Hello,

We are an integrator and build welding cells for makers of trailers and farm machinery, who can no longer find enough hand welders. We need a robotic arc welding cell with a positioner, in which one arm welds and a second brings and holds loose parts. We expect to build about 12 a year.

The frames are up to 4.5 m long, 800 mm wide and 100 mm deep, and weigh up to 450 kg with their clamps. The torch must reach every seam on both faces. A half turn should take under 3 s, and a loaded frame may sag 4 mm at most. Either arm should get from one end of its working range to the other within 5 s. Torch equipment weighs up to 10 kg, centred within 100 mm of its flange. Gripper and part weigh up to 45 kg together, within 150 mm. Our grippers fit ISO 9409-1-100-6-M8 and need air and 24 V. We weld at up to 450 A.

The floor space is 10.5 by 5 m, and the whole cell must stay under 4 t. A crane loads from the front, which stays open; the site supplies a light curtain there. Guard the other sides to at least 1.8 m, strong enough for a 500 N push at 1.2 m. Supply is 400 V three-phase, 30 kW. Safety follows ISO 10218, with stop functions to PL d.

We do our own service, so use standard motors and gear units. Each motor must come off without taking a gear unit apart.

Making one should cost under 250,000 euros, with tooling spread over three years. We have a fabrication and machine shop with a paint line, and nearby foundries, forges, moulders, extruders, gear makers, printing bureaus and electronics firms.

Regards

---

**What the frame asks for**

1. The frame lies on a fixture whose top is 100 mm above the turning axis, so its centre of mass is 150 mm off axis. Holding it on its side takes 450 × 9.81 × 0.15 = 662 N·m.
2. Its far corner swings at √(400² + 200²) = 447 mm. I put the axis 500 mm above the floor. That leaves 53 mm of clearance and a low loading height of 600 mm.

**Reaching 4.5 m of seam**

3. Each arm has a reach of about 2.0 m and stands 1,125 mm from the turning axis. Fixed at mid-length, it would need √(2,250² + 725²) = 2,364 mm just for a near corner. An overhead gantry would reach, but stands in the crane's way. So each arm rides its own 5 m floor track with 3.6 m of travel.
4. From the shorter end of travel, with the torch upright over the far corner, the welder's wrist is about 1.6 m from the shoulder. The arm stretches to 1.86 m.
5. A common base deck of 10 mm plate would weigh about 9.1 × 4.2 × 0.01 × 7,850 = 3,000 kg. Tracks and stands are therefore levelled on jack screws and anchored separately.

**Turning a long frame without bending its bearings**

6. A single-ended positioner would carry about 450 × 9.81 × 2.55 = 11 kN·m of tilt. A headstock and a tailstock share the weight instead.
7. The fixture is a ladder of two 60 × 200 × 4 mm tubes and ten rungs. With 450 kg of load and about 220 kg of its own tube, it sags about 3.3 mm when flat (simply supported, frame over 4.5 m, I = 17.8 × 10⁶ mm⁴).
8. That sag tilts the ends by about 0.002 rad. Rigid joints would force it into the bearings, so the ladder hangs in a 3 mm spring steel ring at each end. The tail bearings float 2 mm each way; 30 K of warming lengthens the ladder by 1.8 mm.
9. Welding current must not return through bearings or reducer. Laminate bushes insulate both faceplates. A braid leads the current to the tail spindle, and a 34 cm² brush takes it off at 13 A/cm².

**Arms from standard units**

10. Ready-made arms would tie service to their maker. These arms are castings round bought servo motors, cycloidal reducers, strain wave reducers and crossed roller bearings.
11. Bases, turrets and upper arms are ductile iron. From the elbow outward the housings are A356 aluminium, since their weight acts on the longest levers.
12. The welder's forearm and wrist are hollow. The 20 mm torch cable runs through 47 mm lined bores and doesn't wrap round the arm.

**Fifteen axes, need against continuous rating**

Needs are at full stretch with the brief's loads, and use estimated link masses. Ratings are after gear losses and reducer limits.

| Axis | Need | Rating |
|---|---|---|
| Welder J1 | 0.61 kN·m, to full speed in 0.8 s | 0.90 |
| Welder J2 | 0.9 kN·m | 0.99 |
| Welder J3 | 0.22 kN·m | 0.41 |
| Welder J4, J5, J6 | 20, 20, 10 N·m | 40, 34, 21 |
| Handler J1 | 2.0 kN·m, to full speed in 0.8 s | 1.29; 3.86 peak |
| Handler J2 | 2.8 kN·m | 3.19; reducer 3.72 |
| Handler J3 | 1.0 kN·m | 1.23 |
| Handler J4, J5, J6 | 155, 155, 66 N·m | 216, 245, 128 |
| Positioner | 662 N·m | 1,225 |
| Tracks (2) | about 710 kg to move, and the rotor counts as 220 kg | 2.5 kN, so 2.7 m/s² |

13. The stretched handler tilts its carriage with about 3.3 kN·m. The size 30 guide blocks stand 230 mm apart across the track, so two blocks are pressed and two are lifted with about 7 kN each, besides their share of the weight.
14. Hydraulic buffers end the tracks. At 0.9 m/s the handler brings 290 J, and the drive's peak push over 50 mm adds 317 J. The motor's rotor spins at 300 rad/s; reckoned as solid steel it has about 0.002 kg·m² and brings 90 J more. That makes 697 J, 77 J too much for an M33 buffer of 620 J, so these are M45 and rated at 1,360 J. The stop bends a stop block's foot with 697 ÷ 0.05 × 0.056 = 780 N·m, or about 310 MPa at its sunk screw holes. Mild steel would yield there, so the blocks are milled from quenched and tempered 42CrMo4. The crash stop is to be tested.

**Leads that survive the movement**

15. A drag chain serves each carriage. Leads rise through a 56 mm tube in the hollow J1 reducer to a plug block on the turret, and run on through the upper arm to another at the elbow. Slack loops at J2 and J3 take up the swing.
16. The welding hose pack takes the same tube, then runs outside the upper arm in hinged clamps. The handler's harness also carries the gripper's air and 24 V to sockets at its elbow.

**Guarding and control**

17. Eight posts and seven panels close three sides to 2.0 m. At the foot of a post, 500 N at 1.2 m gives 600 N·m ÷ 11,700 mm³ = 51 MPa.
18. Stop buttons sit on both front posts, in the far left corner, on the cabinet and on the pendant. Two channels drop two contactors in series. An automatic run starts only at the right front post, which overlooks the cell.

**Making a dozen a year**

The cost aim and some 36 sets rule out dies and moulds.

- Fence, beds, stands, ladder, cabinet: sawn tube and laser-cut or folded sheet, welded and coated. Bed decks are ground after welding, so the rails get one flat seat.
- Arm housings and uprights: sand castings with draft from a parting plane, milled at seats. Turrets are thick under the shoulder and need a riser there.
- Gears: hobbed 42CrMo4, hardened and ground. The rack is C45 with hardened teeth.
- Shafts and flanges: turned.
- Hoods and covers: PA12 printed from powder, then painted.
- Bought: motors, reducers, bearings, guides, buffers, belts, drag chains, fence sheets, welding gear, amplifiers and controls.

**Order of assembly**

1. Raise the fence. Anchor the stands, fit head and tail, lower the ladder in and bolt the spring rings.
2. Level, anchor and grout the beds. Fit rails, racks, buffers, troughs and carriages.
3. On the bench, join base, J1 reducer and turret, then upper arm, elbow, forearm and wrist.
4. At the welder's J4 and J6, push the bearing with its ring gear toward the pinion until a whole turn just runs free, then screw it down.
5. Add the feeder, spool and torch, then set each arm on its carriage's dowel and diamond pin.
6. Place the cabinet and wire the cell.
7. Set the axes' zeros and prove the stop circuit.

For service, the J2 and J3 motors draw out with their input gears. The welder's J4 motor comes out with its gearhead, and its J6 is replaced as a gearmotor.

**Check against the brief**

The heavier welding leads and the gripper's hose and lead along the forearm, both called for below, are not yet in the model that follows. Its release waits for them, for the sums still open and for the buyer's answers to the two questions below.

- Frame size and reach: met on the open face. On the other face, missed where the ladder's beams and rungs cover a seam; such a frame must be clamped a second time. Question to the buyer: is that second clamping acceptable?
- Frame of 450 kg: met; 662 of 1,225 N·m.
- Half turn under 3 s: met; 2 s at 90°/s plus ramps of 0.5 s make 2.5 s. The ramps load the reducer with about 45 kg·m² × 3.1 rad/s² = 140 N·m beside the 662; the motor's 22 × 145 × 0.85 = 2,710 N·m leaves enough to speed up its own rotor too.
- Sag of 4 mm: met; about 3.3 mm. Programs should still be taught on a loaded ladder.
- End to end in 5 s: met; 3.6 m takes about 4.3 s.
- Torch equipment of 10 kg: not yet shown, with little margin at J2. 0.9 of 0.99 kN·m is too close for estimated link masses, so these must be worked out from the castings. If they prove heavier, a 12 N·m motor raises J2 to its reducer's 1.23 kN·m.
- Gripper and part of 45 kg: met. At full stretch J2 needs about 2.8 kN·m. A 22 N·m motor would give 2.6 and could not hold the stretched arm for long; the 27 N·m motor gives 27 × 139 × 0.85 = 3,190 N·m, which leaves room for error in the estimated link masses. It draws 13.5 A, and 39 A at the reducer's peak, where the amplifier gives 16 and 40 A. Its hood leaves 20 mm behind it.
- Gripper flange: met, six M8 on 100 mm. Air and 24 V: met only as far as the elbow. They end there, so the gripper's own hose and lead must run on along the forearm. That run isn't in the model; it needs loops for J4 and J6, which turn 360° each way, or narrower ranges.
- 450 A: missed for welding without pauses, met with them; source, torch and brush are rated for 500 A, but the 95 mm² leads run too hot at 450 A without a break. Heavier leads must take their place, sized for 450 A without pauses in the chain and the waist tube; the hose pack's clamps grow with them. Beside the 20 mm motor lead, the present 30 mm pack leaves only 6 mm of the waist tube's 56, so the thicker one must first be shown to pass.
- Floor space: met; about 9.12 by 4.23 m.
- Under 4 t: met by estimate, 3.3 t.
- Open front: met. Light curtain: distance not shown. The floor leaves 5 − 4.23 = 0.77 m for it, so at the 1.6 m/s of ISO 13855 even a 14 mm curtain leaves only 0.48 s for its own response, the controls' and the stop of all axes together, and that with the arms kept behind the front posts. Their stopping times must be worked out, and speeds cut if these are longer. Even at the end of its track the handler stands in front of a 4.5 m frame, so the crane must lift the frame over the folded arm. Turned outward along its track, that arm leaves only its turret under the frame. Carriage, shoulder height and drum make that 260 + 565 + 177 = 1,002 mm high, so a lift of little over 1 m is enough.
- Guard height and push: met for height and post stress (2.0 m, and 51 of 235 MPa); anchors and fence sheets to be tested.
- 400 V: met. 30 kW: to be tested; the welding source takes up to 22 kW, which leaves 8 kW for drives and control. The drives' draw during welding must be added up first; above that, their accelerations must come down.
- ISO 10218 and PL d: to be calculated for each stop function by ISO 13849-1, then to be tested.
- Standard drives, motors off without stripping a gear unit: met but for the welder's J6, where motor and gearing are one bought unit. Question to the buyer: is changing that unit whole acceptable? At the handler's J6 the whole reducer must come off with the motor.
- 250,000 euros: not costed. Sand castings, welded sections, printed hoods and bought drives serve it.

Weak spots that stay open:

- The arms have no hard stops and can reach past the fence. The safety controller must limit them, and the controller must interlock the space they share. Those limits, with room for stopping, are still to be set.
- The torch cable limits the welder's J5 to 140° and its J6 to 270° each way.
- Ring gear mesh is set by hand.
- The foundry must check the handler's base and the welder's forearm for shrinkage.

design.py (build123d, millimetres) builds the pieces and their assembly, and ends with product, the parts list, where each made piece names the folder of its shop programs. Its other words: bodies: what moves as one, the first standing still; joins: how the copies of a body hold; joints: a tree, each at 0 in the pose drawn; stops: copies that meet at the end of a range; couples: gears, screws, belts and cables; followers: pushed along until they touch; cables: drawn only; order: each copy with the way it comes from, and how far; show: about six seconds of the product at work; stands: false if it is held, hung or bolted down; mounted: what a wall, door or bench holds; yearly: how many are made in a year; spec: the ratings, loads, sizes and flows of such a product; drives: what moves each axis; tools: tool points with their payload. Part 1 of 7:

FILE: design.py
"""Arc welding cell: a welding arm and a handling arm on floor tracks, a head and tailstock positioner, a fence and a control cabinet."""

import math
from bisect import bisect
from collections import defaultdict, namedtuple
from functools import cache
from itertools import accumulate
from types import SimpleNamespace as Sizes

from build123d import *


# ---------------------------------------------------------------- Sizes: cell
AXIS_Y, AXIS_Z = -325, 500  # the positioner's axis
TRACK_OFFSET = 1125  # each track from that axis
CABINET_AT = (3920, 1840)  # middle of its back

# Fence
LONG_BAY, SHORT_BAY, FENCE_H, FENCE_GAP = 3000, 2030, 2000, 128
POST, POST_WALL, POST_FOOT, POST_FOOT_T, POST_CAP_T = 60, 3, 110, 10, 3
POST_ANCHORS = [(-42, -42), (42, 42)]
STILE, STILE_T, STILE_HOLE = 30, 3, 17
RIB_PITCH, RIB_DEPTH, RIB_CREST, SLAT_RIBS, SLATS, SLAT_T = 78, 8, 18, 12, 2, 0.8
SLAT_H = SLAT_RIBS * RIB_PITCH
PANEL_H = SLATS * SLAT_H
STILE_SCREWS = (150, PANEL_H - 150)
FENCE_RAIL, FENCE_RAIL_WALL = 40, 2  # behind the sheets at their foot, seam and top
FENCE_RAIL_Z = (FENCE_RAIL / 2, SLAT_H, PANEL_H - FENCE_RAIL / 2)
# A button box on the front of each end post, from where the whole cell is seen, and one inside, at the end of the aisle behind the rear track
STATION, STATION_Z, STATION_AT = (160, 48, 46), 1100, 330

# Track: x along it, the chain on the -y side
BED_L, BED_W, BED_H, BED_WALL, DECK_W = 5000, 200, 150, 8, 300
DECK_BAR, DECK_STOCK = 20, 0.4
DECK_T = DECK_BAR - DECK_STOCK
FOOT_W, FOOT_HALF, FOOT_T, FOOT_RIB = 120, 260, 20, (150, 15, 8)  # the rib: reach, toe, thickness
FOOT_ANCHORS, FOOT_JACKS = ([(x, y) for y in (-200, 200)] for x in (-25, 30))  # the bed is levelled on its jack screws, anchored and grouted
JACK_L = 45
FEET_X = [-2440 + 790 * k for k in range(7)]
DECK_Z = FOOT_T + BED_H + DECK_T
RAIL_L, RAIL_Y, RAIL_W, RAIL_H = 4900, 115, 28, 26  # size 30 profile rail
RAIL_SCREWS = [(-2400 + 80 * k, 0) for k in range(61)]
DATUM_D, DATUM_PROUD = 8, 5  # one rail is pressed against a row of dowels, and the carriage aligns the other
DATUM_PINS = [(x, -RAIL_Y - (RAIL_W + DATUM_D) / 2) for x, _ in RAIL_SCREWS[::5]]
BLOCK_X, BLOCK_L, BLOCK_W, BLOCK_H, BLOCK_HOLES = 215, 98, 90, 42, (52, 72)
RACK, RACK_MODULE, RACK_TEETH, RACK_PITCH_Y = 30, 3, 424, -25
RACK_L = RACK_TEETH * RACK_MODULE * math.pi
RACK_SCREWS = [(-1920 + 384 * k, 16) for k in range(11)]
CARRIAGE_L, CARRIAGE_W, CARRIAGE_T = 560, 430, 28
CARRIAGE_Z = DECK_Z + BLOCK_H + CARRIAGE_T
TRAVEL = (-1500, 2100)
DRIVE_X, DRIVE_PLATE_X, DRIVE_PLATE_W, DRIVE_PLATE_T = -400, (-480, -215), 170, 12
STOP_L, STOP_W, STOP_H, STOP_T, STOP_FOOT_T, STOP_Y = 130, 60, 85, 30, 25, (66, 0)  # the first stop stands beside the drive
BUFFER_D, BUFFER_L, BUFFER_STROKE, BUFFER_OUT = 45, 195, 50, 85  # for the loaded handler's 290 J, its motor's rotor and the drive's full push over the stroke
BUFFER_Z = BLOCK_H + CARRIAGE_T / 2
TROUGH_L, TROUGH_W, TROUGH_H, TROUGH_T, CHAIN_Y = 2000, 180, 130, 2.5, -340
CHAIN_W, CHAIN_H, CHAIN_R, CHAIN_HOLES = 130, 50, 200, (-30, 30)
CHAIN_BEND_X, CHAIN_SAG_X, CHAIN_FIXED_X = -845, -220, -140  # from the carriage's middle
CHAIN_DROP = 405  # the run in which the chain comes down from its loop to the moving bracket
CHAIN_LANE = (CHAIN_Y + CHAIN_W / 2 + 10, CHAIN_Y - CHAIN_W / 2 - 10)
SHELF_T, SHELF_Y = 12, -170
SHELF_SCREWS = [(x, -192) for x in (-240, -110, 110, 240)]
SOURCE, SOURCE_AT = (590, 230, 430), (-175, -595)  # 500 A welding source
SHELF_TUBE, SHELF_TUBE_WALL = 60, 3  # a frame under the source's shelf carries it round the chain's lane

# Positioner: x toward the ladder, from the upright's inner face
UPRIGHT_X, UPRIGHT_R, UPRIGHT_FOOT, UPRIGHT_FOOT_T = 2680, 175, (110, 440), 24
STAND_X, STAND_W, STAND_H, STAND_KNEE, STAND_T, STAND_SOLE_T = (-165, 75), 550, 300, (-75, 185), 8, 12
UPRIGHT_FOOT_X = -15
UPRIGHT_SCREWS = [(UPRIGHT_FOOT_X + x, y) for x in (-34, 34) for y in (-200, 200)]
STAND_ANCHORS, STAND_JACKS = ([(x, y) for x in row for y in (-243, 243)] for row in ((-40, 40), (0,)))  # reached through the roof, beside the upright
FACEPLATE_D, FACEPLATE_T, END_PLATE_T = 320, 32, 20
# At each end the ladder hangs in a spring steel ring, which passes torque and weight but lets it sag and the stands be out of line
FLEX_D, FLEX_BORE, FLEX_T, FLEX_GAP, WASHER_T = 300, 180, 3, 20, 3
FLEX_SPACER, FLEX_BUSH, FLEX_COLLAR = 36, 42, 50  # the ring is bolted to steel spacers, which stand in insulating bushes in the faceplate
FACEPLATE_SCREWS = [(x, y) for x in (-40, 40) for y in (-122, 122)]
LADDER_SCREWS = [(y, x) for x, y in FACEPLATE_SCREWS]
INDEX_AT, INDEX_D = (145, 0), 10  # a pin through upright and faceplate finds the zero
LADDER_W, LADDER_H, BEAM_W, RUNG_W, LADDER_WALL, RUNG_PITCH, RUNGS = 440, 200, 60, 100, 4, 585, 9
TAIL_D, TAIL_L, TAIL_SHAFT, TAIL_BEARING = 220, 130, 50, (50, 90, 20)  # bearing 6210
TAIL_FLOAT = 2  # each way, for the ladder's length and heat
SLIP_SLEEVE_D, BRUSH_D, BRUSH_BORE = 76, 70, 24  # 34 cm2 of brush: 15 A/cm2 at 500 A

# Cabinet: y from its back
CABINET_W, CABINET_D, CABINET_Z, CABINET_T, CABINET_SLOPE = 740, 535, (70, 1170), 2, (100, 890)
DOOR_Z, DOOR_D, DOOR_SWING, LOCK_AT = (74, 862), 16, 120, (300, 600)
DOOR_OPENING, DOOR_SEAL = (343, 97), (15, 16.5)  # half width and lower edge; the hollow rubber strip, squeezed by 15 %
PANEL_SIZE, PANEL_T, EYES_X = (640, 230), 2, (-330, 330)
LIFT_LEG, LIFT_T, LIFT_L = 60, 5, 200  # the angle under each eye bolt
BOARD, BOARD_T, BOARD_HOLES, BOARD_POST = (120, 80), 1.6, (110, 70), 8
BOARD_PLUGS = {"J1": (-35, -32), "J2": (25, 32), "J3": (-25, 32), "J4": (0, -32), "J5": (35, -32)}  # supply, safety controller, the contactors' mirror contacts, their coils, processor

# ---------------------------------------------------------------- Sizes: drives (all
STOCK, PARTED, DRAFT = 3, 4.5, 1.2  # machining stock on castings; the same at the parting of a face that has this draft
RECESS = 4  # pilot depth on a reducer's output
CORD, CORD_GAP = 2, 1.6  # O-ring, squeezed by a fifth
SEAL_T = 8
SLIP, TIGHT, RUN = 0.03, 0.02, 0.1  # off or on the shaft's diameter
MESH_PLAY = 0.5  # a ring gear goes in after its pinion; its bearing is pushed toward it until the tightest tooth of a turn just runs free, and only then screwed down
KEY_PLAY = 0.3  # over a key
DOWELS = {5: 12, 8: 20, 12: 30}  # ISO 2338 m6 in H7 holes: diameter, length
# A pin beside a pilot or a dowel only clocks its piece, so its head is relieved along the line between the two
DIAMONDS, DIAMOND_FLANK = {5: (0.08, 1), 8: (0.08, 1.5), 12: (0.05, 2)}, 30  # diameter: the head's play, and the width of its lands
# At an axis's zero a ground pin drops through reamed holes in both its links: of INDEX_D at the tracks and J1 to J3, of MASTER_D at J4 and J5. Each J6 flange has a flat for a level
MASTER_D, MASTER_LUG, MASTER_FLAT = 5, 13, (2, 6)  # the lug's radius on a drum; the flat's depth and width
OUTPUT_SEAL, FLANGE_SEAL, DRAIN, DRAIN_CAP_T = 70, 50, 16, 6  # O-rings on the reducers' output faces; the grease outlet inside them

# The torque holds from standstill to the rated power; above that the field is weakened up to the top speed, which no axis asks for
Servo = namedtuple("Servo", "name side pilot nose pcd screw flange shaft reach stator brake cap socket watts torque rpm grams")
SERVO_60 = Servo("Servo 200 W", 60, 50, 3, 70, 4, 7, 11, 25, 46, 20, 16, 2, 200, 0.64, 6000, 1200)
SERVO_60L = Servo("Servo 400 W", 60, 50, 3, 70, 4, 7, 11, 25, 70, 20, 16, 2, 400, 1.27, 6000, 1700)
SERVO_80 = Servo("Servo 750 W", 80, 70, 3, 90, 5, 8, 19, 35, 78, 30, 22, 3, 750, 2.4, 6000, 3200)
SERVO_100 = Servo("Servo 1 kW", 100, 80, 4, 115, 6, 10, 19, 40, 95, 35, 30, 12, 1000, 4, 5000, 5400)
SERVO_130 = Servo("Servo 2500 W", 130, 110, 5, 145, 8, 12, 24, 45, 150, 45, 45, 16, 2500, 8, 4500, 11000)
SERVO_130L = Servo("Servo 3 kW", 130, 110, 5, 145, 8, 12, 24, 45, 175, 40, 32, 16, 3000, 12, 4500, 13500)
SERVO_174 = Servo("Servo 4500 W", 174, 114, 5, 200, 12, 18, 35, 55, 150, 50, 50, 16, 4500, 22, 4500, 24000)
SERVO_174L = Servo("Servo 5500 W", 174, 114, 5, 200, 12, 18, 35, 55, 180, 50, 50, 16, 5500, 27, 4500, 28000)
KEYS = {11: (4, 7), 12: (4, 7.5), 18: (4, 10.5), 19: (6, 12), 24: (8, 15), 30: (8, 17), 32: (10, 19), 35: (10, 20.5)}  # DIN 6885: width, top from the axis
HUBS = {19: (35, 52), 24: (50, 72), 35: (50, 72)}  # motor shaft: the input gear's hub and its lip seal's outside
SHAFT_TAPS, INPUT_GRIP = {11: 4, 19: 6, 24: 8, 35: 12}, 10  # DIN 332 centre holes; an input gear is screwed to the shaft's end, and draws out with the motor
HUB_L, HUB_SCREW = 10, (5, 6)  # a pinion's hub, and the set screw of a hub


def ring(count, pcd, start=0.0):
    return spread([start + 360 * k / count for k in range(count)], pcd)


def spread(angles, pcd):
    return [(pcd / 2 * math.cos(math.radians(a)), pcd / 2 * math.sin(math.radians(a))) for a in angles]


def corners(w, h, x=0, y=0):
    return [(x + i * w / 2, y + j * h / 2) for i, j in ((1, 1), (-1, 1), (-1, -1), (1, -1))]


# z = 0 is the seat of the case's flange, and the output lies toward +z. Where friction allows, half of a catalogue bolt circle is used
Reducer = namedtuple("Reducer", "name model ratio torque d pilot back flange out_z out_d bore case_m case_holes out_m out_holes pin pin_angle wall grams tapped through peak",
                     defaults=(False, False, 0))  # pin: the dowels that clock case and output; peak: where it is not 2.5 times the torque
RV25_HOLES = spread((56.25, 78.75, 101.25, 123.75, -56.25, -78.75, -101.25, -123.75), 123)
RV25 = Reducer("Flange reducer", "cycloidal reducer RV-25N", 63, 245, 133, 112, 20, 18, 42, 94, 35, 5, RV25_HOLES, 8, spread((60, 120, 180, 240, 300), 80), 5, 0, 40, 3800)
RV25T = RV25._replace(name="Wrist reducer", model="sealed cycloidal reducer of RV-25N size, through bolts", case_holes=ring(16, 123, 11.25), out_holes=spread((62, 90, 118, -62, -90, -118), 72), pin_angle=35, through=True)
RV42 = Reducer("Reducer 42", "cycloidal reducer RV-42N", 141, 412, 159, 135, 22, 18, 44, 118, 35, 6, ring(8, 148, 22.5), 10, ring(6, 90), 5, 30, 62, 6300)
RV125 = Reducer("Reducer 125", "cycloidal reducer RV-125N", 145, 1225, 221, 186, 28, 24, 52, 160, 50, 10, ring(8, 204, 22.5), 12, ring(8, 125), 8, 22.5, 60, 13900)
RV380 = Reducer("Reducer 380", "cycloidal reducer RV-380N", 139, 3724, 295, 252, 45, 35, 82, 222, 50, 12, ring(12, 274, 15), 16, ring(8, 170), 8, 22.5, 80, 44000)
RV100C = Reducer("Hollow reducer 100", "hollow cycloidal reducer RV-100C", 36.75, 980, 250, 210, 20, 22, 50, 190, 96, 10, ring(8, 233, 22.5), 12, ring(8, 150), 8, 22.5, 72, 17500)
RV200C = Reducer("Hollow reducer 200", "hollow cycloidal reducer RV-200C", 34.86, 1960, 347, 280, 20, 40, 68, 260, 96, 12, ring(8, 316, 22.5), 16, ring(8, 205), 8, 22.5, 72, 48000)
WAVE32 = Reducer("Strain wave 32", "sealed hollow strain wave reducer size 32", 80, 217, 142, 110, 10, 30, 52, 100, 44, 6, ring(8, 128, 22.5), 8, ring(6, 76), 5, 30, 0, 4200, True, True, 395)
WAVE20 = Reducer("Strain wave 20", "sealed hollow strain wave reducer size 20", 50, 34, 90, 66, 3, 14, 24, 72, 24, 4, ring(6, 79, 30), 5, spread((58, 122, -58, -122), 61), 5, 30, 0, 750, True, peak=73)
ALLOY_TAP = 14  # depth of the M5 threads that hold a reducer or bearing in cast aluminium
Planetary = namedtuple("Planetary", "name ratio servo length pilot nose shaft reach grams")
TRACK_GEARBOX = Planetary("Track gearbox", 10, SERVO_130, 85, 80, 40, 32, 81, 7500)
ROLL_GEARBOX = Planetary("Roll gearbox", 20, SERVO_60L, 55, 40, 12, 12, 29, 900)

BACKLASH, WRIST_BACKLASH = 0.08, 0.02  # in modules, off each gear; the wrist's last stages keep 0.05, or 4 minutes of arc, for the run-out of their hardened teeth
Gear = namedtuple("Gear", "module teeth width bore backlash", defaults=(BACKLASH,))
TRACK_PINION, OILER = Gear(RACK_MODULE, 20, 30, 32), Gear(RACK_MODULE, 18, 26, 12)
WAIST_WHEEL, WAIST_PINION = Gear(2, 94, 20, 66), Gear(2, 26, 22, 24)
RING_GEAR, RING_PINION = Gear(1.25, 68, 13, 50, WRIST_BACKLASH), Gear(1.25, 20, 13, 12, WRIST_BACKLASH)
SHAFT_GEAR, SHAFT_PINION = Gear(1.5, 54, 18, 30), Gear(1.5, 36, 20, 19)
centres = lambda a, b: a.module * (a.teeth + b.teeth) / 2
DRIVE_Y = RACK_PITCH_Y - TRACK_PINION.module * TRACK_PINION.teeth / 2
WHEEL_Z, WHEEL_SCREWS, WHEEL_ROOM = 28, ring(4, 81, 45), (200, 52)  # above the waist reducer's seat
TUBE_D, TUBE_BORE, TUBE_L, TUBE_FLANGE, TUBE_SEAL = 62, 56, 140, 110, 80
ROLLER = Sizes(bore=55, split=84, d=120, t=15, lip=3, inner=ring(8, 65), outer=ring(8, 105, 22.5), sink=(9.5, 5.4))  # crossed roller bearing RU85: M5 in the inner ring, counterbored holes in the outer
RING_SEAL = (55, 63, 5)  # on a ring gear's hub
Belt = namedtuple("Belt", "small large span length width shaft")  # HTD 5M: teeth, teeth, centres, stock length, width, the large pulley's bore
WELDER_BELT, HANDLER_BELT, BELT_PITCH = Belt(20, 32, 240, 610, 9, 18), Belt(24, 48, 194, 570, 12, 19), 5
BLOCK, SMALL_BLOCK, WRIST_BLOCK = (110, 60, 44), (70, 50, 36), (30, 20, 24)  # plug blocks of a harness

# ---------------------------------------------------------------- Sizes: arms (x forward, y left, z up)
# Lofts are rows of (along, across from, to, toward the mould's pull from, to, fullness, parting).
WELDER = Sizes(
    name="Welder", side=-1, at=950, pose=(0, 0, 0, 0, 45, 0), payload=12,
    reach=150, shoulder_z=525, upper=790, offset=250, fore=1040, flange=100,
    ranges=((-170, 170), (-100, 160), (-273, 185), (-200, 200), (-180, 180), (-450, 450)), speeds=(200, 175, 190, 430, 430, 630),  # with the torch on, the controller keeps J5 to 140 and J6 to 270 each way
    foot=343, box=70, foot_t=26, bolts=280, bolt=16, base_r=(168, 158), base_wall=12, port_r=161, deck_z=300, deck_r=160, waist=RV100C, waist_servo=SERVO_130, waist_motor=120,
    shoulder=RV125, shoulder_servo=SERVO_130, shoulder_clock=0, shoulder_y=25, elbow=RV42, elbow_servo=SERVO_100, elbow_y=58,
    pedestal=[(318, 44, 150, -52, 60, 3, 0), (375, 42, 188, -52, 62, 3, 0), (430, 46, 238, -32, 44, 3.5, 0), (480, 48, 256, -22, 31, 4, 0), (540, 52, 250, -20, 30, 4, 0)],
    pedestal_room=[(12, 376, 416, -42, 12, 3, 0), (165, 372, 414, -42, 12, 3, 0)],
    arm=[(-105, -105, 105, 108, 200, 4, 152), (10, -105, 105, 108, 200, 4, 152), (150, -78, 78, 107, 198, 3.5, 152), (330, -66, 66, 106, 197, 3.5, 152),
         (600, -58, 58, 107, 196, 3.5, 152), (700, -66, 66, 110, 195, 3.5, 152), (780, -78, 78, 112, 194, 4, 152), (868, -78, 78, 112, 194, 4, 152)],
    arm_wall=9, arm_room=(88, 720), arm_slots=((240, -1, 109), (550, -1, 109)), motor_lead=20, harness=18,
    lobes=[(-60, 160, 184)], eyes=[(-30, -142), (-142, 28), (70, -126)], nipples=[(-20, -75), (-52, -48)], block_at=(-95, -40, 90), master=(-50, -132))
HANDLER = Sizes(
    name="Handler", side=1, at=1100, pose=(13, 0, 16, 0, 0, 0), payload=50,
    reach=150, shoulder_z=565, upper=870, offset=170, fore=1016, flange=175,
    ranges=((-180, 180), (-90, 135), (-280, 160), (-360, 360), (-125, 125), (-360, 360)), speeds=(175, 175, 175, 250, 250, 355),
    foot=420, box=58, foot_t=32, bolts=340, bolt=20, base_r=(192, 172), base_wall=25, port_r=177, deck_z=265, deck_r=205, waist=RV200C, waist_servo=SERVO_130L, waist_motor=205,
    shoulder=RV380, shoulder_servo=SERVO_174L, shoulder_clock=-90, shoulder_y=5, elbow=RV125, elbow_servo=SERVO_130L, elbow_y=58,
    pedestal=[(285, 44, 190, -105, 50, 3, 0), (345, 42, 228, -105, 50, 3, 0), (420, 44, 272, -80, 12, 3.5, 0), (500, 40, 290, -70, 4, 4, 0), (580, 40, 285, -68, 3, 4, 0)],
    pedestal_room=[(12, 341, 388, -14, 76, 3.5, 0), (208, 326, 388, -16, 78, 3.5, 0)],
    arm=[(-138, -138, 138, 98, 232, 4, 172), (10, -138, 138, 98, 232, 4, 172), (200, -98, 98, 106, 238, 4, 172), (400, -82, 82, 114, 240, 4, 172),
         (660, -76, 76, 118, 240, 4, 172), (770, -88, 88, 118, 238, 4, 172), (860, -100, 100, 118, 236, 4, 172), (970, -100, 100, 118, 236, 4, 172)],
    arm_wall=20, arm_room=(116, 782), arm_slots=((250, 1, 236), (585, -1, 120)), motor_lead=22, harness=26,
    lobes=[(-109, 164, -178), (-10, 166, 236)], eyes=[(20, -186), (-120, 145), (120, 142)], nipples=[(-12, 76), (-40, 60)], block_at=(-108, 86, 0), master=(-186, 42))
BASE_DECK, BASE_BOX = 24, (164, 175)  # the box behind the foot: wide, high
PLUG_PLATE, PLUG_AT = (60, 112, 3), (46, 8 - BASE_BOX[0] / 2, 108)  # on the box's side, from its rear, so that the leads stay out of the drag chain's lane
PLUG_SCREWS, PLUG_SOCKETS = corners(44, 100), {"Motor inlet": (0, -20), "Signal socket": (0, 28)}
BATTERY_BOX = (114, 64, 32)  # four IEC R14 (C) cells of 26.2 x 50 abreast
HUB_T, ARM_SLOT, SLOT_TRIM = 26, (100, 44), (2, 3, 20)  # the trim: thick, proud of its clip's seat, deep
AXIS_LEAD, SIGNAL_LEAD, AIR_HOSE, TOOL_LEAD = 14, 14, 8, 6  # a motor of 2.5 kW or more has 4 x 2.5 mm2, with its brake and encoder pairs
CLIPS, CLIP_Z, CLIP_STUD, WELD_CABLE = [(480, 20), (520, 20)], 195, 10, 30  # the hose pack: 95 mm2 of 17, a gas hose of 8 and the control cores in one sleeve
BASE_PORT_D, BASE_PORT_Z = 44, 112  # the welder's hose pack, or the handler's air hose and tool lead, enter here and rise through the waist
# The chain's loop gains on the carriage by half the travel. The shelf is slotted for it, and holds the moving bracket beyond its reach
LOOP_REACH = CHAIN_BEND_X + (max(WELDER.at, HANDLER.at) - TRAVEL[0]) / 2
SHELF_BRIDGE_X, CHAIN_END_X = LOOP_REACH - CHAIN_R + CHAIN_H / 2 + 60, LOOP_REACH + CHAIN_DROP

# Welder from the elbow on
ROLL_X, ROLL_WALL, ROLL_BACK_X = 177, 33, 50  # the bearing's seat, the wall behind it, the housing's rear face
WELDER_HEAD = [(ROLL_BACK_X - PARTED, 132, 324, -76, 76, 3, 0), (120, 132, 324, -76, 76, 3, 0), (ROLL_X + ROLLER.lip + PARTED, 146, 320, -72, 72, 2.6, 0)]
WELDER_HEAD_ROOM = [(20, 143, 315, -66, 66, 3, 0), (80, 144, 314, -65, 65, 3, 0), (ROLL_X - ROLL_WALL - STOCK, 146, 312, -64, 64, 3, 0)]
WELDER_NECK = [(10, -72, 74, -50, 3, 3.5, 0), (70, -56, 118, -50, 16, 3.5, 0), (120, 10, 158, -46, 40, 3.5, 0), (170, 70, 168, -42, 42, 3.5, 0)]
WELDER_NECK_ROOM = [(86, 36, 100, -36, 8, 3, -14), (122, 58, 124, -34, 22, 3, -8), (165, 78, 128, -30, 30, 3, 0)]
HEAD_CAP_SCREWS = [(y, 228 + z) for y in (-58, 58) for z in (-66, 66)]
MOTOR_HOOD = Sizes(x=(-105, 80), outline=[(0, -80), (200, -72), (200, 72), (0, 80)], screws=corners(140, 70), window=(0, 0, 127, 127))
HEAD_CAP = [(0, 134, 322, -74, 74, 3, 0), (30, 136, 320, -73, 73, 3, 0), (78, 142, 312, -68, 68, 3, 0)]
FEEDER_PAD_Z, FEEDER_PAD_SCREWS = 112, [(-72, -20), (-38, -20)]
FEEDER, FEEDER_AT, FEEDER_BRACKET_T = (240, 136, 160), (-190, 0, 178), 6
SPOOL_D, SPOOL_W, SPOOL_AT, SPOOL_BRACKET_T = 340, 130, (50, 288, 525), 10
SPOOL_FOOT_SCREWS = [(36, 92), (66, 112)]
FOREARM_X, NUT_RING = ROLL_X + ROLLER.t, (88, 8)  # the nut ring: bore, thickness
WELDER_FOREARM = [(FOREARM_X + NUT_RING[1] + 2, -59, 59, -59, 59, 2, 0), (260, -58, 58, -58, 58, 2, 0), (420, -48, 48, -48, 48, 2, 0), (560, -52, 45, -47, 47, 2.3, 0),
                  (720, -92, 42, -49, 49, 3.2, 0), (820, -101, 40, -49, 49, 3.6, 0), (905, -101, 36, -46, 46, 3.6, 0)]
WELDER_CHEEK = (715, 1040, 55, 40, -112, -86)  # rear end, axis, radius, rear corner radius, y from, to
WELDER_BELT_COVER = [(722, -52, 52, -30, 30, 5, 0), (790, -52, 52, -34, 34, 5, 0), (900, -52, 52, -40, 40, 5, 0), (1030, -52, 52, -42, 42, 5, 0), (1092, -52, 52, -42, 42, 5, 0)]
FOREARM_WALL, WELDER_CHEEK_Y, WELDER_PITCH_Y, WELDER_PULLEY_Y = 5, 109, 104, 115  # to the right: outer face, reducer seat, pulleys
WELDER_COVER_SCREWS = [(x, z) for x in (875, 985) for z in (-42, 42)]
WELDER_WIRE_X, WRIST_BLOCK_X = 885, 945
WRIST_RING_X, WRIST_RING_WALL, WRIST_RING_D, WRIST_BACK_X = 70, 26, 128, -82
WRIST_LEG = [(WRIST_BACK_X - PARTED, -87, -29, -34, 34, 4, 0), (-30, -87, -29, -44, 44, 5, 0), (30, -87, -29, -45, 45, 5, 0), (WRIST_RING_X + ROLLER.lip + STOCK, -84, -29, -38, 38, 4, 0)]
SPIN_MOTOR = Sizes(d=40, length=130, face=21, dimple=2.5, ratio=15, torque=6.5)  # 150 W gearmotor; its face lies behind the bearing's seat
WRIST_CAP_SCREWS = [(0, -25), (0, 25)]
TORCH_FLANGE_D, TORCH_SCREWS, TORCH_BODY, TORCH_NECK = 82, ring(4, 73, 22.5), 190, (60, 90, 22, 60)  # neck: straight, radius, angle, straight

# Handler from the elbow on
HEAD_X, HEAD_PLATE_T, SHAFT_MOTOR_ANGLE = (-125, 220), 8, 225
HANDLER_HEAD = [(HEAD_X[0] - PARTED, 72, 250, -72, 100, 3.5, 0), (-30, 80, 256, -78, 96, 3, 0), (110, 92, 248, -77, 78, 2.4, 0), (HEAD_X[1] + PARTED, 96, 244, -74, 74, 2, 0)]
HEAD_PLATE_SCREWS = [(-62, 215), (40, 215), (40, 118), (8, 92)]
HANDLER_HEAD_ROOM = [(-72, 122, 236, -56, 76, 3, 0), (110, 120, 232, -60, 62, 2.4, 0), (196, 120, 224, -54, 54, 2, 0)]
HANDLER_NECK = [(40, -104, 110, -3, 55, 4, 0), (110, -100, 148, -28, 55, 4, 0), (160, -90, 166, -48, 52, 4, 0)]
ELBOW_HOOD = Sizes(x=(-75, 170), outline=[(0, -62), (165, -76), (205, 88), (120, 196), (36, 274), (0, 274)], screws=corners(206, 284, 47.5, 103), window=(47.5, 97, 196, 258))
SHAFT_D, SHAFT_BORE, SHAFT_SEAT, SHAFT_BEARING, GEAR_ROOM = 32, 22, 30, (30, 55, 13), 30  # bearing 6006
HANDLER_ROLL_X, FOREARM_D, FOREARM_BORE, FOREARM_FLANGE, FOREARM_SPIGOT = 648, 106, 90, (144, 16, 22), (100, 5)
FOREARM_SCREWS = ring(8, 126, 22.5)
FORK_X = HANDLER_ROLL_X + WAVE32.out_z - HANDLER.fore  # from the wrist's centre
FORK_BODY = [(FORK_X - RECESS - PARTED, -62, 62, -62, 62, 2, 0), (-285, -72, 70, -64, 64, 2.6, 0), (-240, -88, 79, -65, 65, 3.6, 0), (-138, -88, 79, -64, 64, 4, 0)]
FORK_DRIVE_CHEEK = (-272, 0, 74, 30, -100, -69)
FORK_CABLE_CHEEK = (-250, 0, 57, 40, 69, 88)
FORK_BOSSES = ((-1, 72), (1, 45))  # side, radius
HANDLER_BELT_COVER = [(-269, -72, 72, -44, 44, 6, 0), (-195, -72, 72, -44, 44, 6, 0), (-20, -73, 73, -44, 44, 6, 0), (73, -73, 73, -44, 44, 6, 0)]
HANDLER_CABLE_COVER = [(-245, -50, 50, -32, 32, 4, 0), (-185, -50, 50, -32, 32, 4, 0), (-20, -53, 53, -34, 34, 4, 0), (53, -53, 53, -34, 34, 4, 0)]
FORK_DRIVE_Y, FORK_CABLE_Y, HAND_Y, HANDLER_PULLEY_Y, HANDLER_WIRE_X = 97, 85, 54, 115, -190
BELT_COVER_SCREWS, CABLE_COVER_SCREWS = [(x, z) for x in (-126, -76) for z in (-58, 58)], [(x, z) for x in (-150, -60) for z in (-36, 36)]
# The J6 motor's socket lies on the pitch axis. Its plug passes the trunnion's bore, and is pushed on through the empty bearing seat
TRUNNION_BEARING, TRUNNION_FLOAT, TRUNNION_BORE, TRUNNION_SCREWS = (60, 78, 10), 0.5, 36, ring(4, 48, 45)  # bearing 6812
HAND_X, HAND_ROOM = (-62, 79), 88
TOOL_FLANGE = Sizes(d=125, pilot=63, holes=ring(6, 100, 30), dowel=(50, 0))  # ISO 9409-1-100-6-M8
SHOULDER_HOOD = Sizes(x=(-172, 150), outline=[(0, -155), (305, -135), (305, 85), (190, 160), (0, 165)], screws=corners(256, 110), window=(0, 0, 216, 248))
WAIST_HOOD, WAIST_HOOD_Y, HOOD_WALL, HOOD_FLOOR, HOOD_R = (146, 176, 252), -12, 3.5, 5, 20
GUARD, GUARD_AT, GUARD_LEAN, GUARD_L, GUARD_FOOT = (110, 60, 3), (-10, 180), 38, 340, (156, 100, 8)
GUARD_SCREWS = corners(134, 50)

# ---------------------------------------------------------------- Features
X, Y, Z = Vector(1, 0, 0), Vector(0, 1, 0), Vector(0, 0, 1)
UP, DOWN = (Align.CENTER, Align.CENTER, Align.MIN), (Align.CENTER, Align.CENTER, Align.MAX)
FLIP, MOTOR_CLOCK = Rot(180, 0, 0), Rot(0, 0, 135)
UPWARD = Plane((0, 0, 0), x_dir=Z, z_dir=Y)  # for lofts that run up and part across y
PITCH = {3: 0.5, 4: 0.7, 5: 0.8, 6: 1, 8: 1.25, 10: 1.5, 12: 1.75, 16: 2, 20: 2.5}
CLEAR = {3: 3.4, 4: 4.5, 5: 5.5, 6: 6.6, 8: 9, 10: 11, 12: 13.5, 16: 17.5, 20: 22}
HEAD = {3: 5.5, 4: 7, 5: 8.5, 6: 10, 8: 13, 10: 16, 12: 18, 16: 24, 20: 30}
SINK = {3: 6.5, 4: 8, 5: 10, 6: 11, 8: 15, 10: 18, 12: 20, 16: 26, 20: 33}
RIVET_NUTS = {3: (5, 9), 4: (6, 10), 5: (7, 12), 6: (9, 14)}  # hole, length
LENGTHS = (6, 8, 10, 12, 16, 20, 25, 30, 35, 40, 45, 50, 55, 60, 65, 70, 80)

# Each machined feature stands on a place whose z looks out at the tool.
Facing = namedtuple("Facing", "at w h rise core boss", defaults=(None, 8, 0, 0))  # an open face, round if h is None; it may keep a boss
Pocket = namedtuple("Pocket", "at w h r rise")  # its floor lies at the place
Bore = namedtuple("Bore", "at d depth core lead ground", defaults=(0, 0, False))  # core: the hole that is there already; lead: chamfer of a fit
Holes = namedtuple("Holes", "at spots d depth kind through", defaults=("drill", True))  # drill, blind, tap, ream, flat or rivet


def facing(origin, out, x=None):
    return Plane(origin, x_dir=x or (X if abs(Vector(out).X) < 0.9 else Y), z_dir=out).location


def lift(at, z):
    return at * Pos(0, 0, z)


def thread_depth(m):
    return 2 * m + 1.5


def tapped(at, spots, m, through=0, depth=0):
    return Holes(at, spots, m, through or depth or thread_depth(m), "tap", bool(through))


def pilot_seat(at, d, depth, core, lead):
    """The H7 seat of a reducer or motor. Over 100 it is too large for the boring head, and is ground to size."""
    return Bore(at, d, depth, core, lead, d > 100)


def riveted(at, spots, m, t):
    """Holes for rivet nuts, in a wall too thin to tap."""
    return Holes(at, spots, RIVET_NUTS[m][0], t, "rivet")


def cleared(at, spots, m, depth):
    return Holes(at, spots, CLEAR[m], depth)


def reamed(at, spots, d, through=0):
    """For dowels or a mastering pin; a blind hole takes half a dowel."""
    return Holes(at, spots, d, through or DOWELS.get(d, 2 * d) / 2 + 1.5, "ream", bool(through))


def sunk(floor, spots, m, rise):
    """A counterbore or spot face for a screw's head, which bears on floor."""
    return Holes(lift(floor, rise), spots, SINK[m], rise, "flat", False)


def threads(*cuts):
    """The tapped holes of a bought unit."""
    return [{"male": False, "d": c.d, "pitch": PITCH[c.d], "from": list((c.at * Pos(*p, 0)).position), "to": list((c.at * Pos(*p, -c.depth)).position)}
            for c in cuts if isinstance(c, Holes) and c.kind == "tap" for p in c.spots]


def machine(cuts):
    """Cuts faces, pockets, bores and holes into the part that is being built."""
    for cut in cuts:
        if isinstance(cut, (Facing, Pocket)):
            with BuildSketch(Plane(cut.at)) as outline:
                if isinstance(cut, Pocket):
                    RectangleRounded(cut.w, cut.h, cut.r)
                elif cut.h:
                    Rectangle(cut.w, cut.h)
                else:
                    Circle(cut.w / 2)
                    if cut.boss:
                        Circle(cut.boss / 2, mode=Mode.SUBTRACT)
            extrude(outline.sketch, cut.rise, dir=Plane(cut.at).z_dir, mode=Mode.SUBTRACT)
        elif isinstance(cut, Bore):
            r = cut.d / 2
            mouth = [(r, -cut.lead), (r + cut.lead, 0)] if cut.lead else [(r, 0)]
            add(cut.at * revolved([(0, 0), (0, -cut.depth), (r, -cut.depth), *mouth]), mode=Mode.SUBTRACT)
        else:
            r, deep = cut.d / 2, cut.depth + cut.through
            hole = [(0, 0), (r, 0), (r, -deep), (0, -deep)]
            if cut.kind == "tap" and not cut.through:
                core, end = r - PITCH[cut.d] / 2, deep + 2.5 * PITCH[cut.d]
                hole[3:] = [(core, -deep), (core, -end), (0, -end)]
            elif cut.kind == "blind":
                hole[3] = (0, -deep - 0.3 * cut.d)  # the drill's point
            tool = revolved(hole)
            add([cut.at * Pos(*p, 0) * tool for p in cut.spots], mode=Mode.SUBTRACT)


def revolved(profile, rounds=()):
    """A solid about z from (radius, z) points; rounds: (index of a point, fillet radius)."""
    with BuildPart() as part:
        with BuildSketch(Plane.XZ) as outline:
            Polygon(*profile, align=None)
            for k, radius in rounds:
                fillet(outline.vertices().sort_by_distance((*profile[k], 0))[0], radius)
        revolve(axis=Axis.Z)
    return part.part


def broken(profile, size=0.5):
    """An anticlockwise (radius, z) profile with a chamfer on each square outer corner."""
    out = []
    for before, here, after in zip(profile[-1:] + profile[:-1], profile, profile[1:] + profile[:1]):
        a, b = (Vector(here) - Vector(before)).normalized(), (Vector(after) - Vector(here)).normalized()
        out += [tuple(Vector(here) - a * size)[:2], tuple(Vector(here) + b * size)[:2]] if here[0] > 0 and a.cross(b).Z > 0.99 else [here]
    return out


def sleeve(bore, d, z0, z1):
    return [(bore / 2, z0), (d / 2, z0), (d / 2, z1), (bore / 2, z1)]


def folded(points, t, width):
    """Sheet of thickness t along a middle line in the xy plane, bent at an inner radius of bend_radius(t), from z = 0 to width."""
    with BuildPart() as part:
        with BuildSketch():
            with BuildLine():
                FilletPolyline(*points, radius=bend_radius(t) + t / 2)
            trace(line_width=t)
        extrude(amount=width, dir=Z)
    return part.part


def bend_radius(t):
    return max(t, 1) if t < 6 else 1.5 * t


def box_tube(w, h, wall):
    with BuildSketch() as outline:
        RectangleRounded(w, h, 2 * wall)
        RectangleRounded(w - 2 * wall, h - 2 * wall, wall, mode=Mode.SUBTRACT)
    return outline.sketch


def toothed(gear):
    """The outline of a 20 degree involute spur gear, with a tooth on +x."""
    m, z, angle = gear.module, gear.teeth, math.radians(20)
    pitch_r = m * z / 2
    base, root, tip = pitch_r * math.cos(angle), pitch_r - 1.25 * m, pitch_r + m
    involute = lambda a: math.tan(a) - a
    half = lambda r: (math.pi - 2 * gear.backlash) / (2 * z) + involute(angle) - involute(math.acos(min(base / r, 1)))
    polar = lambda r, a: (r * math.cos(a), r * math.sin(a))
    corner, roll = m * (math.pi / 4 - 1.25 * math.tan(angle) + gear.backlash / 2), 1.25 * m / math.tan(angle)
    fillet_path = [(math.hypot(root, s), math.pi / z - math.atan(s / root) - (corner - s) / pitch_r) for s in (roll * f for f in (0, 0.15, 0.35, 0.6))]  # what the hob's tip leaves
    low, foot = max(math.hypot(root, roll), base), fillet_path[0][1]
    flank = (low, (2 * low + tip) / 3 + 0.1 * m, tip)
    with BuildLine() as tooth:
        for side in (-1, 1):
            Spline(*(polar(r, side * a) for r, a in fillet_path), polar(low, side * half(low)))
            ThreePointArc(*(polar(r, side * half(r)) for r in flank))
        ThreePointArc(polar(tip, -half(tip)), (tip, 0), polar(tip, half(tip)))
        Line(polar(root, foot), polar(root, 2 * math.pi / z - foot))
    return Face(Wire([edge.rotate(Axis.Z, 360 * k / z) for k in range(z) for edge in tooth.edges()]))


def tip_d(gear):
    return gear.module * (gear.teeth + 2)


def key(shaft, z0, z1, play=0.0):
    """The key of a shaft, on +x; with play, its keyway."""
    width, top = KEYS[shaft]
    return Solid.make_box(top + play, width, z1 - z0, Plane((0, -width / 2, z0)))


# ---------------------------------------------------------------- Lofts
def section(x, y0, y1, z0, z1, n, mid, slope, side):
    """The outline across X at x: y0 to y1 wide at height mid, z0 to z1 high. n: 2 an ellipse, 6 nearly square. Both halves lean in from mid by slope, the draft."""
    y, half, edges = (y0 + y1) / 2, (y1 - y0) / 2, []
    for high in (z1 - mid, z0 - mid):
        lean = min(slope * abs(high), 0.6 * half)
        turns = [k * math.pi / 400 for k in range(401)]
        rise = [abs(math.sin(t)) ** (2 / n) if 0 < k < 400 else 0 for k, t in enumerate(turns)]
        fine = [(y + (half - lean * r) * math.copysign(abs(math.cos(t)) ** (2 / n), math.cos(t)), mid + high * r) for t, r in zip(turns, rise)]
        run = [0, *accumulate(math.dist(a, b) for a, b in zip(fine, fine[1:]))]
        spots = [(bisect(run, s := run[-1] * k / 12) - 1, s) for k in range(1, 12)]
        between = [[u + (v - u) * (s - run[i]) / (run[i + 1] - run[i]) for u, v in zip(fine[i], fine[i + 1])] for i, s in spots]
        ways = [Vector(0, -lean, way * high).normalized() * (run[-1] / 12) for way in (1, -1)]
        edges.append(Edge.make_spline([Vector(x, *p) for p in (fine[0], *between, fine[-1])], ways, parameters=list(range(13)), scale=False))
    return Wire([edges[side < 0], Edge.make_line((x, y0, mid), (x, y1, mid))] if side else edges)


def rounded(s, depth, how):
    """Rows that close the end s over depth: a "dome", a barrel about "y" or "z", or "flat" with an edge of that radius."""
    x, y0, y1, z0, z1, n, mid = s
    y, out = (y0 + y1) / 2, []
    for f in (0.12, 0.2, 0.3, 0.4, 0.5, 0.6, 0.7, 0.8, 0.87, 0.93, 0.97, 0.99, 1):
        fy, fz = {"dome": (f, f), "y": (1, f), "z": (f, 1 - (1 - f) ** 4 * 1.3), "flat": (1, 1)}[how]
        edge = abs(depth) * (1 - f) * (how == "flat")
        out.append((x + depth * (1 - math.sqrt(1 - f * f)), y + (y0 - y) * fy + edge, y + (y1 - y) * fy - edge, mid + (z0 - mid) * fz + edge, mid + (z1 - mid) * fz - edge, n, mid))
    return out


def even(rows):
    """Rows at even steps, on curves that pass through the given ones and never overshoot them."""
    steps = [math.hypot(b[0] - a[0], max(abs(v - u) for u, v in zip(a[1:5], b[1:5]))) for a, b in zip(rows, rows[1:])]
    rates = [[(v - u) / h for u, v in zip(a, b)] for a, b, h in zip(rows, rows[1:], steps)]
    slopes = [rates[0], *([2 * p * q / (p + q) if p * q > 0 else 0 for p, q in zip(a, b)] for a, b in zip(rates, rates[1:])), rates[-1]]
    out, count = [], min(max(round(sum(steps) / 15), 12), 40)
    for i in range(count):
        s, k = i * sum(steps) / (count - 1), 0
        while k < len(steps) - 1 and s > steps[k]:
            s, k = s - steps[k], k + 1
        t, h = s / steps[k], steps[k]
        out.append([(1 + 2 * t) * (1 - t) ** 2 * a + t * (1 - t) ** 2 * h * p + t * t * (3 - 2 * t) * b + t * t * (t - 1) * h * q for a, b, p, q in zip(rows[k], rows[k + 1], slopes[k], slopes[k + 1])])
    return out


def laid(rows, wall, start, end):
    if wall:
        slope = lambda k, i: (rows[min(k + 1, len(rows) - 1)][i] - rows[max(k - 1, 0)][i]) / (rows[min(k + 1, len(rows) - 1)][0] - rows[max(k - 1, 0)][0])
        rows = [(r[0], *(r[i] + wall * math.hypot(1, slope(k, i)) * (1 if i % 2 else -1) for i in range(1, 5)), *r[5:]) for k, r in enumerate(rows)]
    for way, how in ((1, start), (-1, end)):
        first, rest = (rows[0], rows[1:]) if way > 0 else (rows[-1], rows[-2::-1])
        first = (first[0] + way * (wall if how else 0), *first[1:])
        rows = ((rounded(first, way * max(how[0] - wall, 1), how[1]) if how else [first]) + rest)[::way]
    return even(rows)


def body(rows, wall=0.0, start=None, end=None, side=0, draft=1.5, at=Plane.XY):
    """A smooth solid along X through rows. start, end: (depth, kind) closes that end. With wall: the room inside. side: 1 gives only what lies above the parting."""
    rows = [(*r[:6], r[6] - side * bool(wall)) for r in laid(rows, wall, start, end)]
    near = [(rows[max(k - 1, 0)], rows[min(k + 1, len(rows) - 1)]) for k in range(len(rows))]
    steep = [min(math.hypot(1, max(abs(b[1] - a[1]), abs(b[2] - a[2])) / (b[0] - a[0])), 4) for a, b in near]
    return Solid.make_loft([at * section(*r, math.tan(math.radians(draft)) * s, side) for r, s in zip(rows, steep)])


def drafted(shape, way=X, pull=Z, ends=None):
    """The shape with draft on its two ends along way, from the parting through the origin."""
    box, far = shape.bounding_box(), 400
    (low, high), lean = ends or (box.min.dot(way) + 0.1, box.max.dot(way) - 0.1), far * math.tan(math.radians(DRAFT))
    with BuildPart() as part:
        with BuildSketch(Plane((0, 0, 0), x_dir=way, z_dir=way.cross(pull))):
            Polygon((low, 0), (low + lean, -far), (high - lean, -far), (high, 0), (high - lean, far), (low + lean, far), align=None)
        extrude(amount=far, both=True)
        add(shape, mode=Mode.INTERSECT)
    return part.part


def between(rows, x0, x1):
    """The rows from x0 to x1, with new ones at both ends that are nowhere wider than the 25 mm next to them."""
    def row(x):
        a, b = next((a, b) for a, b in zip(rows, rows[1:]) if x <= b[0])
        return tuple(u + (v - u) * (x - a[0]) / (b[0] - a[0]) for u, v in zip(a, b))

    def end(x, way):
        a, b = row(x), row(x + 25 * way)
        return (x, *((max if i % 2 else min)(a[i], b[i]) for i in range(1, 5)), *a[5:])
    return [end(x0, 1), *(r for r in rows if x0 + 35 < r[0] < x1 - 35), end(x1, -1)]


def barrel(r, z0, z1, edge=8):
    """A cast drum about z, with draft both ways from z = 0."""
    return revolved([(0, z0), (r + z0 * 0.035, z0), (r, 0), (r - z1 * 0.035, z1), (0, z1)], [(k, min(edge, abs(z) - 1)) for k, z in ((1, z0), (3, z1)) if abs(z) > 4])


def plug(d, z0, z1):
    """A round core from z0 to its print at z1, tapered toward it."""
    way = math.copysign(1, z1 - z0)
    return revolved([(0, z0), (d / 2, z0), (d / 2 - abs(z1 - z0) * 0.025, z1 - way * d * 0.03), (0, z1)])


# ---------------------------------------------------------------- Bought: fasteners, seals, bearings
@cache
def make_screw(m, length):
    """ISO 4762 socket cap screw."""
    r, edge = HEAD[m] / 2, min(0.12 * m, 0.6)
    with BuildPart() as part:
        add(revolved([(0, -length), (m / 2 - edge, -length), (m / 2, edge - length), (m / 2, 0), (r, 0), (r, 0.9 * m), (0.9 * r, m), (0, m)]))
        with BuildSketch(Plane.XY.offset(m)):
            RegularPolygon(0.4 * m, 6, major_radius=False)
        extrude(amount=-0.55 * m, mode=Mode.SUBTRACT)
    return part.part


def make_captive_screw(m, length, thread):
    """DIN 7964: its waist passes a tapped hole freely."""
    with BuildPart() as part:
        add(make_screw(m, length))
        add(revolved(sleeve(m - 1.5 * PITCH[m], m + 1, thread - length, 0)), mode=Mode.SUBTRACT)
    return part.part


def make_washer(bore, d, t):
    return turned(sleeve(bore, d, 0, t))


def make_dowel(d, tight=0):
    return turned(broken(sleeve(0, d + tight, 0, DOWELS[d]), d / 10))


def make_set_screw(m, length):
    with BuildPart() as part:
        Cylinder(m / 2, length, align=DOWN)
        with BuildSketch():
            RegularPolygon(m / 4, 6, major_radius=False)
        extrude(amount=-m / 2, mode=Mode.SUBTRACT)
    return part.part


def make_anchor(m, grip):
    """What stands above the floor of a chemical anchor: stud, washer and nut."""
    with BuildPart() as part:
        with Locations((0, 0, -grip)):
            Cylinder(m / 2, grip + 1.4 * m, align=UP)
        Cylinder(0.9 * m, 0.18 * m, align=UP)
        with BuildSketch():
            RegularPolygon(0.75 * m, 6, major_radius=False)
        extrude(amount=m)
    return part.part


def make_rivet_nut(m):
    """Its flush head lies at z = 0; the bulge that sets behind the wall is left out"""
    d, length = RIVET_NUTS[m]
    with BuildPart() as part:
        add(revolved(sleeve(m, d, -length, 0)))
    return part.part

def make_grommet(d, t):
    """For a hole of d in a wall of t under z = 0."""
    with BuildPart() as part:
        add(revolved([(d / 2 - 1.5, -t), ((d + TIGHT) / 2, -t), ((d + TIGHT) / 2, 0), (d / 2 + 2, 0), (d / 2 + 2, 1.5), (d / 2 - 1.5, 1.5)], [(5, 1)]))
    return part.part


def make_split_grommet(port):
    r = port.d / 2
    return turned([(r - 2, -HOOD_WALL), (r + TIGHT / 2, -HOOD_WALL), (r + TIGHT / 2, 0), (r + 2, 0), (r + 2, 2), (port.lead / 2, 2), (port.lead / 2, 0), (r - 2, 0)])


def make_drain_cap(d, t=DRAIN_CAP_T):
    with BuildPart() as part:
        add(revolved([(0, -t), ((d + TIGHT) / 2, -t), ((d + TIGHT) / 2, 0), (d / 2 - 2, 0), (d / 2 - 2, 2 - t), (0, 2 - t)]))
    return part.part


def make_o_ring(d):
    with BuildPart() as part:
        Torus((d - CORD) / 2, CORD / 2)
    return part.part


def make_lip_seal(bore, d, t=SEAL_T):
    wall = t / 4
    with BuildPart() as part:
        add(revolved([(bore / 2, 0), (d / 2, 0), (d / 2, t), (d / 2 - wall, t), (d / 2 - wall, wall), (bore / 2 + wall, wall), (bore / 2 + wall, t - wall), (bore / 2, t - wall)]))
    return part.part


def make_nipple(m):
    """DIN 71412 grease nipple."""
    with BuildPart() as part:
        add(revolved([(0, 1 - m), (m / 2, 1 - m), (m / 2, 0), (2, 3), (2, 6), (3.2, 8), (2, 10), (0, 10)]))
        with BuildSketch():
            RegularPolygon(m / 2 + 0.5, 6, major_radius=False)
        extrude(amount=3)
    return part.part


def make_bearing_ring(size, outer):
    bore, d, t = size
    mid, step = (bore + d) / 4, (d - bore) / 10
    race = [(mid - step, 0), (mid - step, t / 3), (mid, t / 3), (mid, 2 * t / 3), (mid - step, 2 * t / 3), (mid - step, t)]
    with BuildPart() as part:
        if outer:
            add(revolved([(d / 2, 0), (d / 2, t), *[(r + RUN / 2, z + (0, 0.05, 0.05, -0.05, -0.05, 0)[k]) for k, (r, z) in enumerate(race[::-1])]]))
        else:
            add(revolved([(bore / 2, t), (bore / 2, 0), *race]))
    return part.part


ROLLER_TAPS = tapped(FLIP, ROLLER.inner, 5, ROLLER.t)


def make_roller_ring(outer):
    r, t, gap = ROLLER.split / 2, ROLLER.t, RUN * outer
    race = [(r + gap, 0), (r + gap, t / 2 - 3), (r + gap + 3, t / 2), (r + gap, t / 2 + 3), (r + gap, t)]
    edge = (ROLLER.d - SLIP) / 2 if outer else ROLLER.bore / 2
    with BuildPart() as part:
        add(revolved([(edge, t), (edge, 0), *race]))
        machine([cleared(FLIP, ROLLER.outer, 5, t), Holes(Pos(0, 0, t), ROLLER.outer, *ROLLER.sink, "flat", False)] if outer else [ROLLER_TAPS])
    return part.part


def make_key(length):
    """DIN 6885-3 low key 8 x 4.5, standing on z = 0."""
    with BuildPart() as part:
        with BuildSketch():
            SlotOverall(length, KEYS[SHAFT_SEAT][0])
        extrude(amount=4.5)
    return part.part


# ---------------------------------------------------------------- Bought: servo motors (mounting face at z = 0, shaft toward +z)
def servo_flats(s):
    return min(s.side - 2, s.pcd - HEAD[s.screw] - 3)


def servo_holes(s):
    return ring(4, s.pcd, 45)


def servo_socket(s):
    return Vector(servo_flats(s) / 2 + s.socket, 0, -s.stator)


def make_stator(s):
    """Flange, wound stator and both bearing shields."""
    with BuildPart() as part:
        with BuildSketch():
            Rectangle(s.side, s.side)
            Circle(s.pcd / 2 + 1.2 * s.screw, mode=Mode.INTERSECT)
        extrude(amount=-s.flange)
        with BuildSketch():
            RegularPolygon(servo_flats(s) / 2, 8, major_radius=False, rotation=22.5)
        extrude(amount=-s.stator)
        Cylinder((s.pilot - SLIP) / 2, s.nose, align=UP)
        with Locations((servo_flats(s) / 2, 0, -s.stator)):
            Box(s.socket, 0.24 * s.side, 0.24 * s.side, align=(Align.MIN, Align.CENTER, Align.CENTER))
        Hole((s.shaft + RUN) / 2)
        with Locations((0, 0, -s.flange)):
            Cylinder(0.25 * s.side + 0.5, s.stator - 2 * s.flange, align=DOWN, mode=Mode.SUBTRACT)
        machine([cleared(Pos(), servo_holes(s), s.screw, s.flange)])
    return part.part


def shaft_tap(s):
    return tapped(Pos(0, 0, s.reach), [(0, 0)], SHAFT_TAPS[s.shaft])


def make_rotor(s):
    """Keyed shaft with magnet rotor, brake disc and code disc."""
    r, gap, back, end = (s.shaft - SLIP) / 2, RUN, -s.stator - s.brake / 2, -s.stator - s.brake - s.cap / 3
    with BuildPart() as part:
        add(revolved([(0, end - 1), (0.2 * s.side, end - 1), (0.2 * s.side, end), (r, end), (r, back - 2), (0.33 * s.side, back - 2), (0.33 * s.side, back + 2), (r, back + 2),
                      (r, s.flange - s.stator + gap), (0.25 * s.side, s.flange - s.stator + gap), (0.25 * s.side, -s.flange - gap), (r, -s.flange - gap), (r, s.reach - 0.5), (r - 0.5, s.reach), (0, s.reach)]))
        add(key(s.shaft, s.nose + 3, s.reach - 1))
        machine([shaft_tap(s)])
    return part.part


def make_brake(s):
    with BuildPart() as part:
        with BuildSketch(Plane.XY.offset(-s.stator)):
            RegularPolygon(servo_flats(s) / 2, 8, major_radius=False, rotation=22.5)
            Circle(s.shaft / 2 + 1, mode=Mode.SUBTRACT)
        extrude(amount=-s.brake)
        with Locations((0, 0, -s.stator - s.brake / 2)):
            Cylinder(0.33 * s.side + 1, 4.4, mode=Mode.SUBTRACT)
    return part.part


def make_encoder(s):
    """The red cap with its pickup board."""
    r, top = 0.4 * s.side, -s.stator - s.brake
    with BuildPart() as part:
        add(revolved([(r - 2, top), (r, top), (r - 1, top - s.cap), (0, top - s.cap), (0, top - s.cap + 2), (r - 3, top - s.cap + 2), (r - 3, top - s.cap / 3 - 4),
                      (0, top - s.cap / 3 - 4), (0, top - s.cap / 3 - 2.4), (r - 2, top - s.cap / 3 - 2.4)], [(2, 1.5)]))
    return part.part


def make_gearmotor_case():
    with BuildPart() as part:
        add(revolved(broken(sleeve(0, SPIN_MOTOR.d - RUN, -SPIN_MOTOR.length, 0))))
        add(revolved([(0, 0), (0, -20.1), (12.1, -20.1), (12.1, -7.9), (6.06, -7.9), (6.06, 0)]), mode=Mode.SUBTRACT)
        machine([Holes(facing((0, side * SPIN_MOTOR.d / 2, SET_SCREW_X + SPIN_MOTOR.face - WRIST_RING_X), Y * side), [(0, 0)], 5.1, SPIN_MOTOR.dimple, "flat", False) for side in (1, -1)])
    return part.part


def make_gearmotor_shaft():
    r = (RING_PINION.bore - SLIP) / 2
    with BuildPart() as part:
        add(revolved([(0, -20), (12, -20), (12, -8), (r, -8), (r, SPIN_MOTOR.face + RING_FRONT), (0, SPIN_MOTOR.face + RING_FRONT)]))
        add(key(RING_PINION.bore, 3, SPIN_MOTOR.face + RING_FRONT - 1))
    return part.part


# ---------------------------------------------------------------- Bought: reducers
def case_cut(r):
    return tapped(FLIP, mirrored(r.case_holes), r.case_m, depth=min(thread_depth(r.case_m), r.flange - 3)) if r.tapped else cleared(Pos(0, 0, r.flange), r.case_holes, r.case_m, r.flange)


def output_cut(r):
    return cleared(Pos(0, 0, r.out_z), r.out_holes, r.out_m, r.out_z + r.back) if r.through else tapped(Pos(0, 0, r.out_z), r.out_holes, r.out_m)


def case_pin(at, r, through=0):
    return reamed(at, [(math.hypot(*r.case_holes[0]), 0)], r.pin, through)


def carrier_pin(r):
    return reamed(Pos(0, 0, r.out_z), spread([r.pin_angle], 2 * math.hypot(*r.out_holes[0])), r.pin)


def link_pin(at, r, through=0):
    """In the face that lies on a reducer's output."""
    return reamed(at, mirrored(carrier_pin(r).spots), r.pin, through)


def mirrored(spots):
    """The same spots as seen from the other face."""
    return [(x, -y) for x, y in spots]


def make_case(r):
    """The pin ring, with the outer races of the main bearings."""
    nose, pilot, bore, rear = r.out_z - RECESS - 2, (r.pilot - SLIP) / 2, (r.out_d + RUN) / 2, min(r.out_d, r.pilot - 8) / 2 + RUN / 2
    front = max(pilot, bore + 5)
    with BuildPart() as part:
        add(revolved([(rear, -r.back), (pilot - 0.5, -r.back), (pilot, 0.5 - r.back), (pilot, 0), (r.d / 2, 0), (r.d / 2, r.flange), (front, r.flange), (front, nose), (bore, nose),
                      (bore, 7.9), (rear - 3, 7.9), (rear - 3, 2.1), (rear, 2.1)]))
        machine([case_cut(r), case_pin(FLIP, r, 0 if r.tapped else r.flange)])
    return part.part


def make_carrier(r):
    """The output, with crankshafts and discs or flexspline, and the inner races."""
    out, rear, bore = (r.out_d - SLIP) / 2, min(r.out_d, r.pilot - 8) / 2, (r.bore + RUN) / 2
    with BuildPart() as part:
        add(revolved([(bore, -r.back), (rear, -r.back), (rear, 2), (rear - 3, 2), (rear - 3, 8), (out, 8), (out, r.out_z - 0.5), (out - 0.5, r.out_z), (bore, r.out_z),
                      (bore, 10.1), (bore + 3.1, 10.1), (bore + 3.1, 3.9), (bore, 3.9)]))
        machine([output_cut(r), carrier_pin(r), *([sunk(lift(FLIP, r.back - r.out_m - 1), mirrored(r.out_holes), r.out_m, r.out_m + 1)] if r.through else [])])
    return part.part


def journal(r, hollow, tail):
    """A reducer's input: it runs in the carrier, and ends in tail, (radius, z) points from its far end on."""
    b = r.bore / 2
    return revolved([(hollow / 2, tail[0][1]), *tail, (b, -r.back), (b, 4), (b + 3, 4), (b + 3, 10), (b, 10), (b, r.out_z - 6), (hollow / 2, r.out_z - 6)])


def make_input_gear(r, s):
    """No wider than its hub, so that it passes the lip seal; its teeth are not drawn."""
    hub, end, floor, top, m = HUBS[s.shaft][0] / 2, s.nose + 1.5 - r.wall, s.reach - r.wall, r.out_z - 6, SHAFT_TAPS[s.shaft]
    with BuildPart() as part:
        add(revolved([(s.shaft / 2, end), (hub - 1, end), (hub, end + 1), (hub, top - 2), (hub - 2, top), (SINK[m] / 2, top), (SINK[m] / 2, floor + INPUT_GRIP),
                      (CLEAR[m] / 2, floor + INPUT_GRIP), (CLEAR[m] / 2, floor), (s.shaft / 2, floor)]))
        add(key(s.shaft, end, floor, KEY_PLAY), mode=Mode.SUBTRACT)
    return part.part


CENTRE_GEAR_TAPS = tapped(lift(FLIP, WHEEL_Z + RECESS), WHEEL_SCREWS, 6)


def make_centre_gear(r):
    with BuildPart() as part:
        add(journal(r, WAIST_WHEEL.bore, [((r.bore - SLIP) / 2, -WHEEL_Z - RECESS), ((r.bore - SLIP) / 2, -r.back - 1)]))
        machine([CENTRE_GEAR_TAPS])
    return part.part


def make_pulley_input(r, belt, hollow, pulley_at):
    shaft, end = belt.shaft, pulley_at + belt.width + 3
    with BuildPart() as part:
        add(journal(r, hollow, [((shaft - SLIP) / 2, -end), ((shaft - SLIP) / 2, -r.back)]))
        add(key(shaft, 1 - end, -r.back))
        if hollow:
            Hole(hollow / 2)
    return part.part


SHAFT_SOCKET = 28


def make_shaft_input():
    r, end = WAVE32, -WAVE32.back - SHAFT_SOCKET
    with BuildPart() as part:
        add(journal(r, SHAFT_BORE, [(r.bore / 2, end)]))
        with Locations((0, 0, end)):
            Cylinder(SHAFT_SEAT / 2, SHAFT_SOCKET, align=UP, mode=Mode.SUBTRACT)
        add(key(SHAFT_SEAT, end, -r.back, KEY_PLAY), mode=Mode.SUBTRACT)
    return part.part


def gearbox_taps(g):
    """The motor's flange is turned an eighth, so that a driver reaches the front screws."""
    return tapped(lift(FLIP, g.length) * Rot(0, 0, 45), servo_holes(g.servo), g.servo.screw)


def gearbox_holes(g):
    return ring(4, g.servo.pcd, 45)


def coupling_tap(g):
    """For the set screw in the input's hub, opposite the key."""
    wall = HUB_SCREW[1] + 1
    return tapped(facing((-g.servo.shaft / 2 - wall, 0, 3 * g.servo.screw + 7 - g.length), -X), [(0, 0)], HUB_SCREW[0], wall)
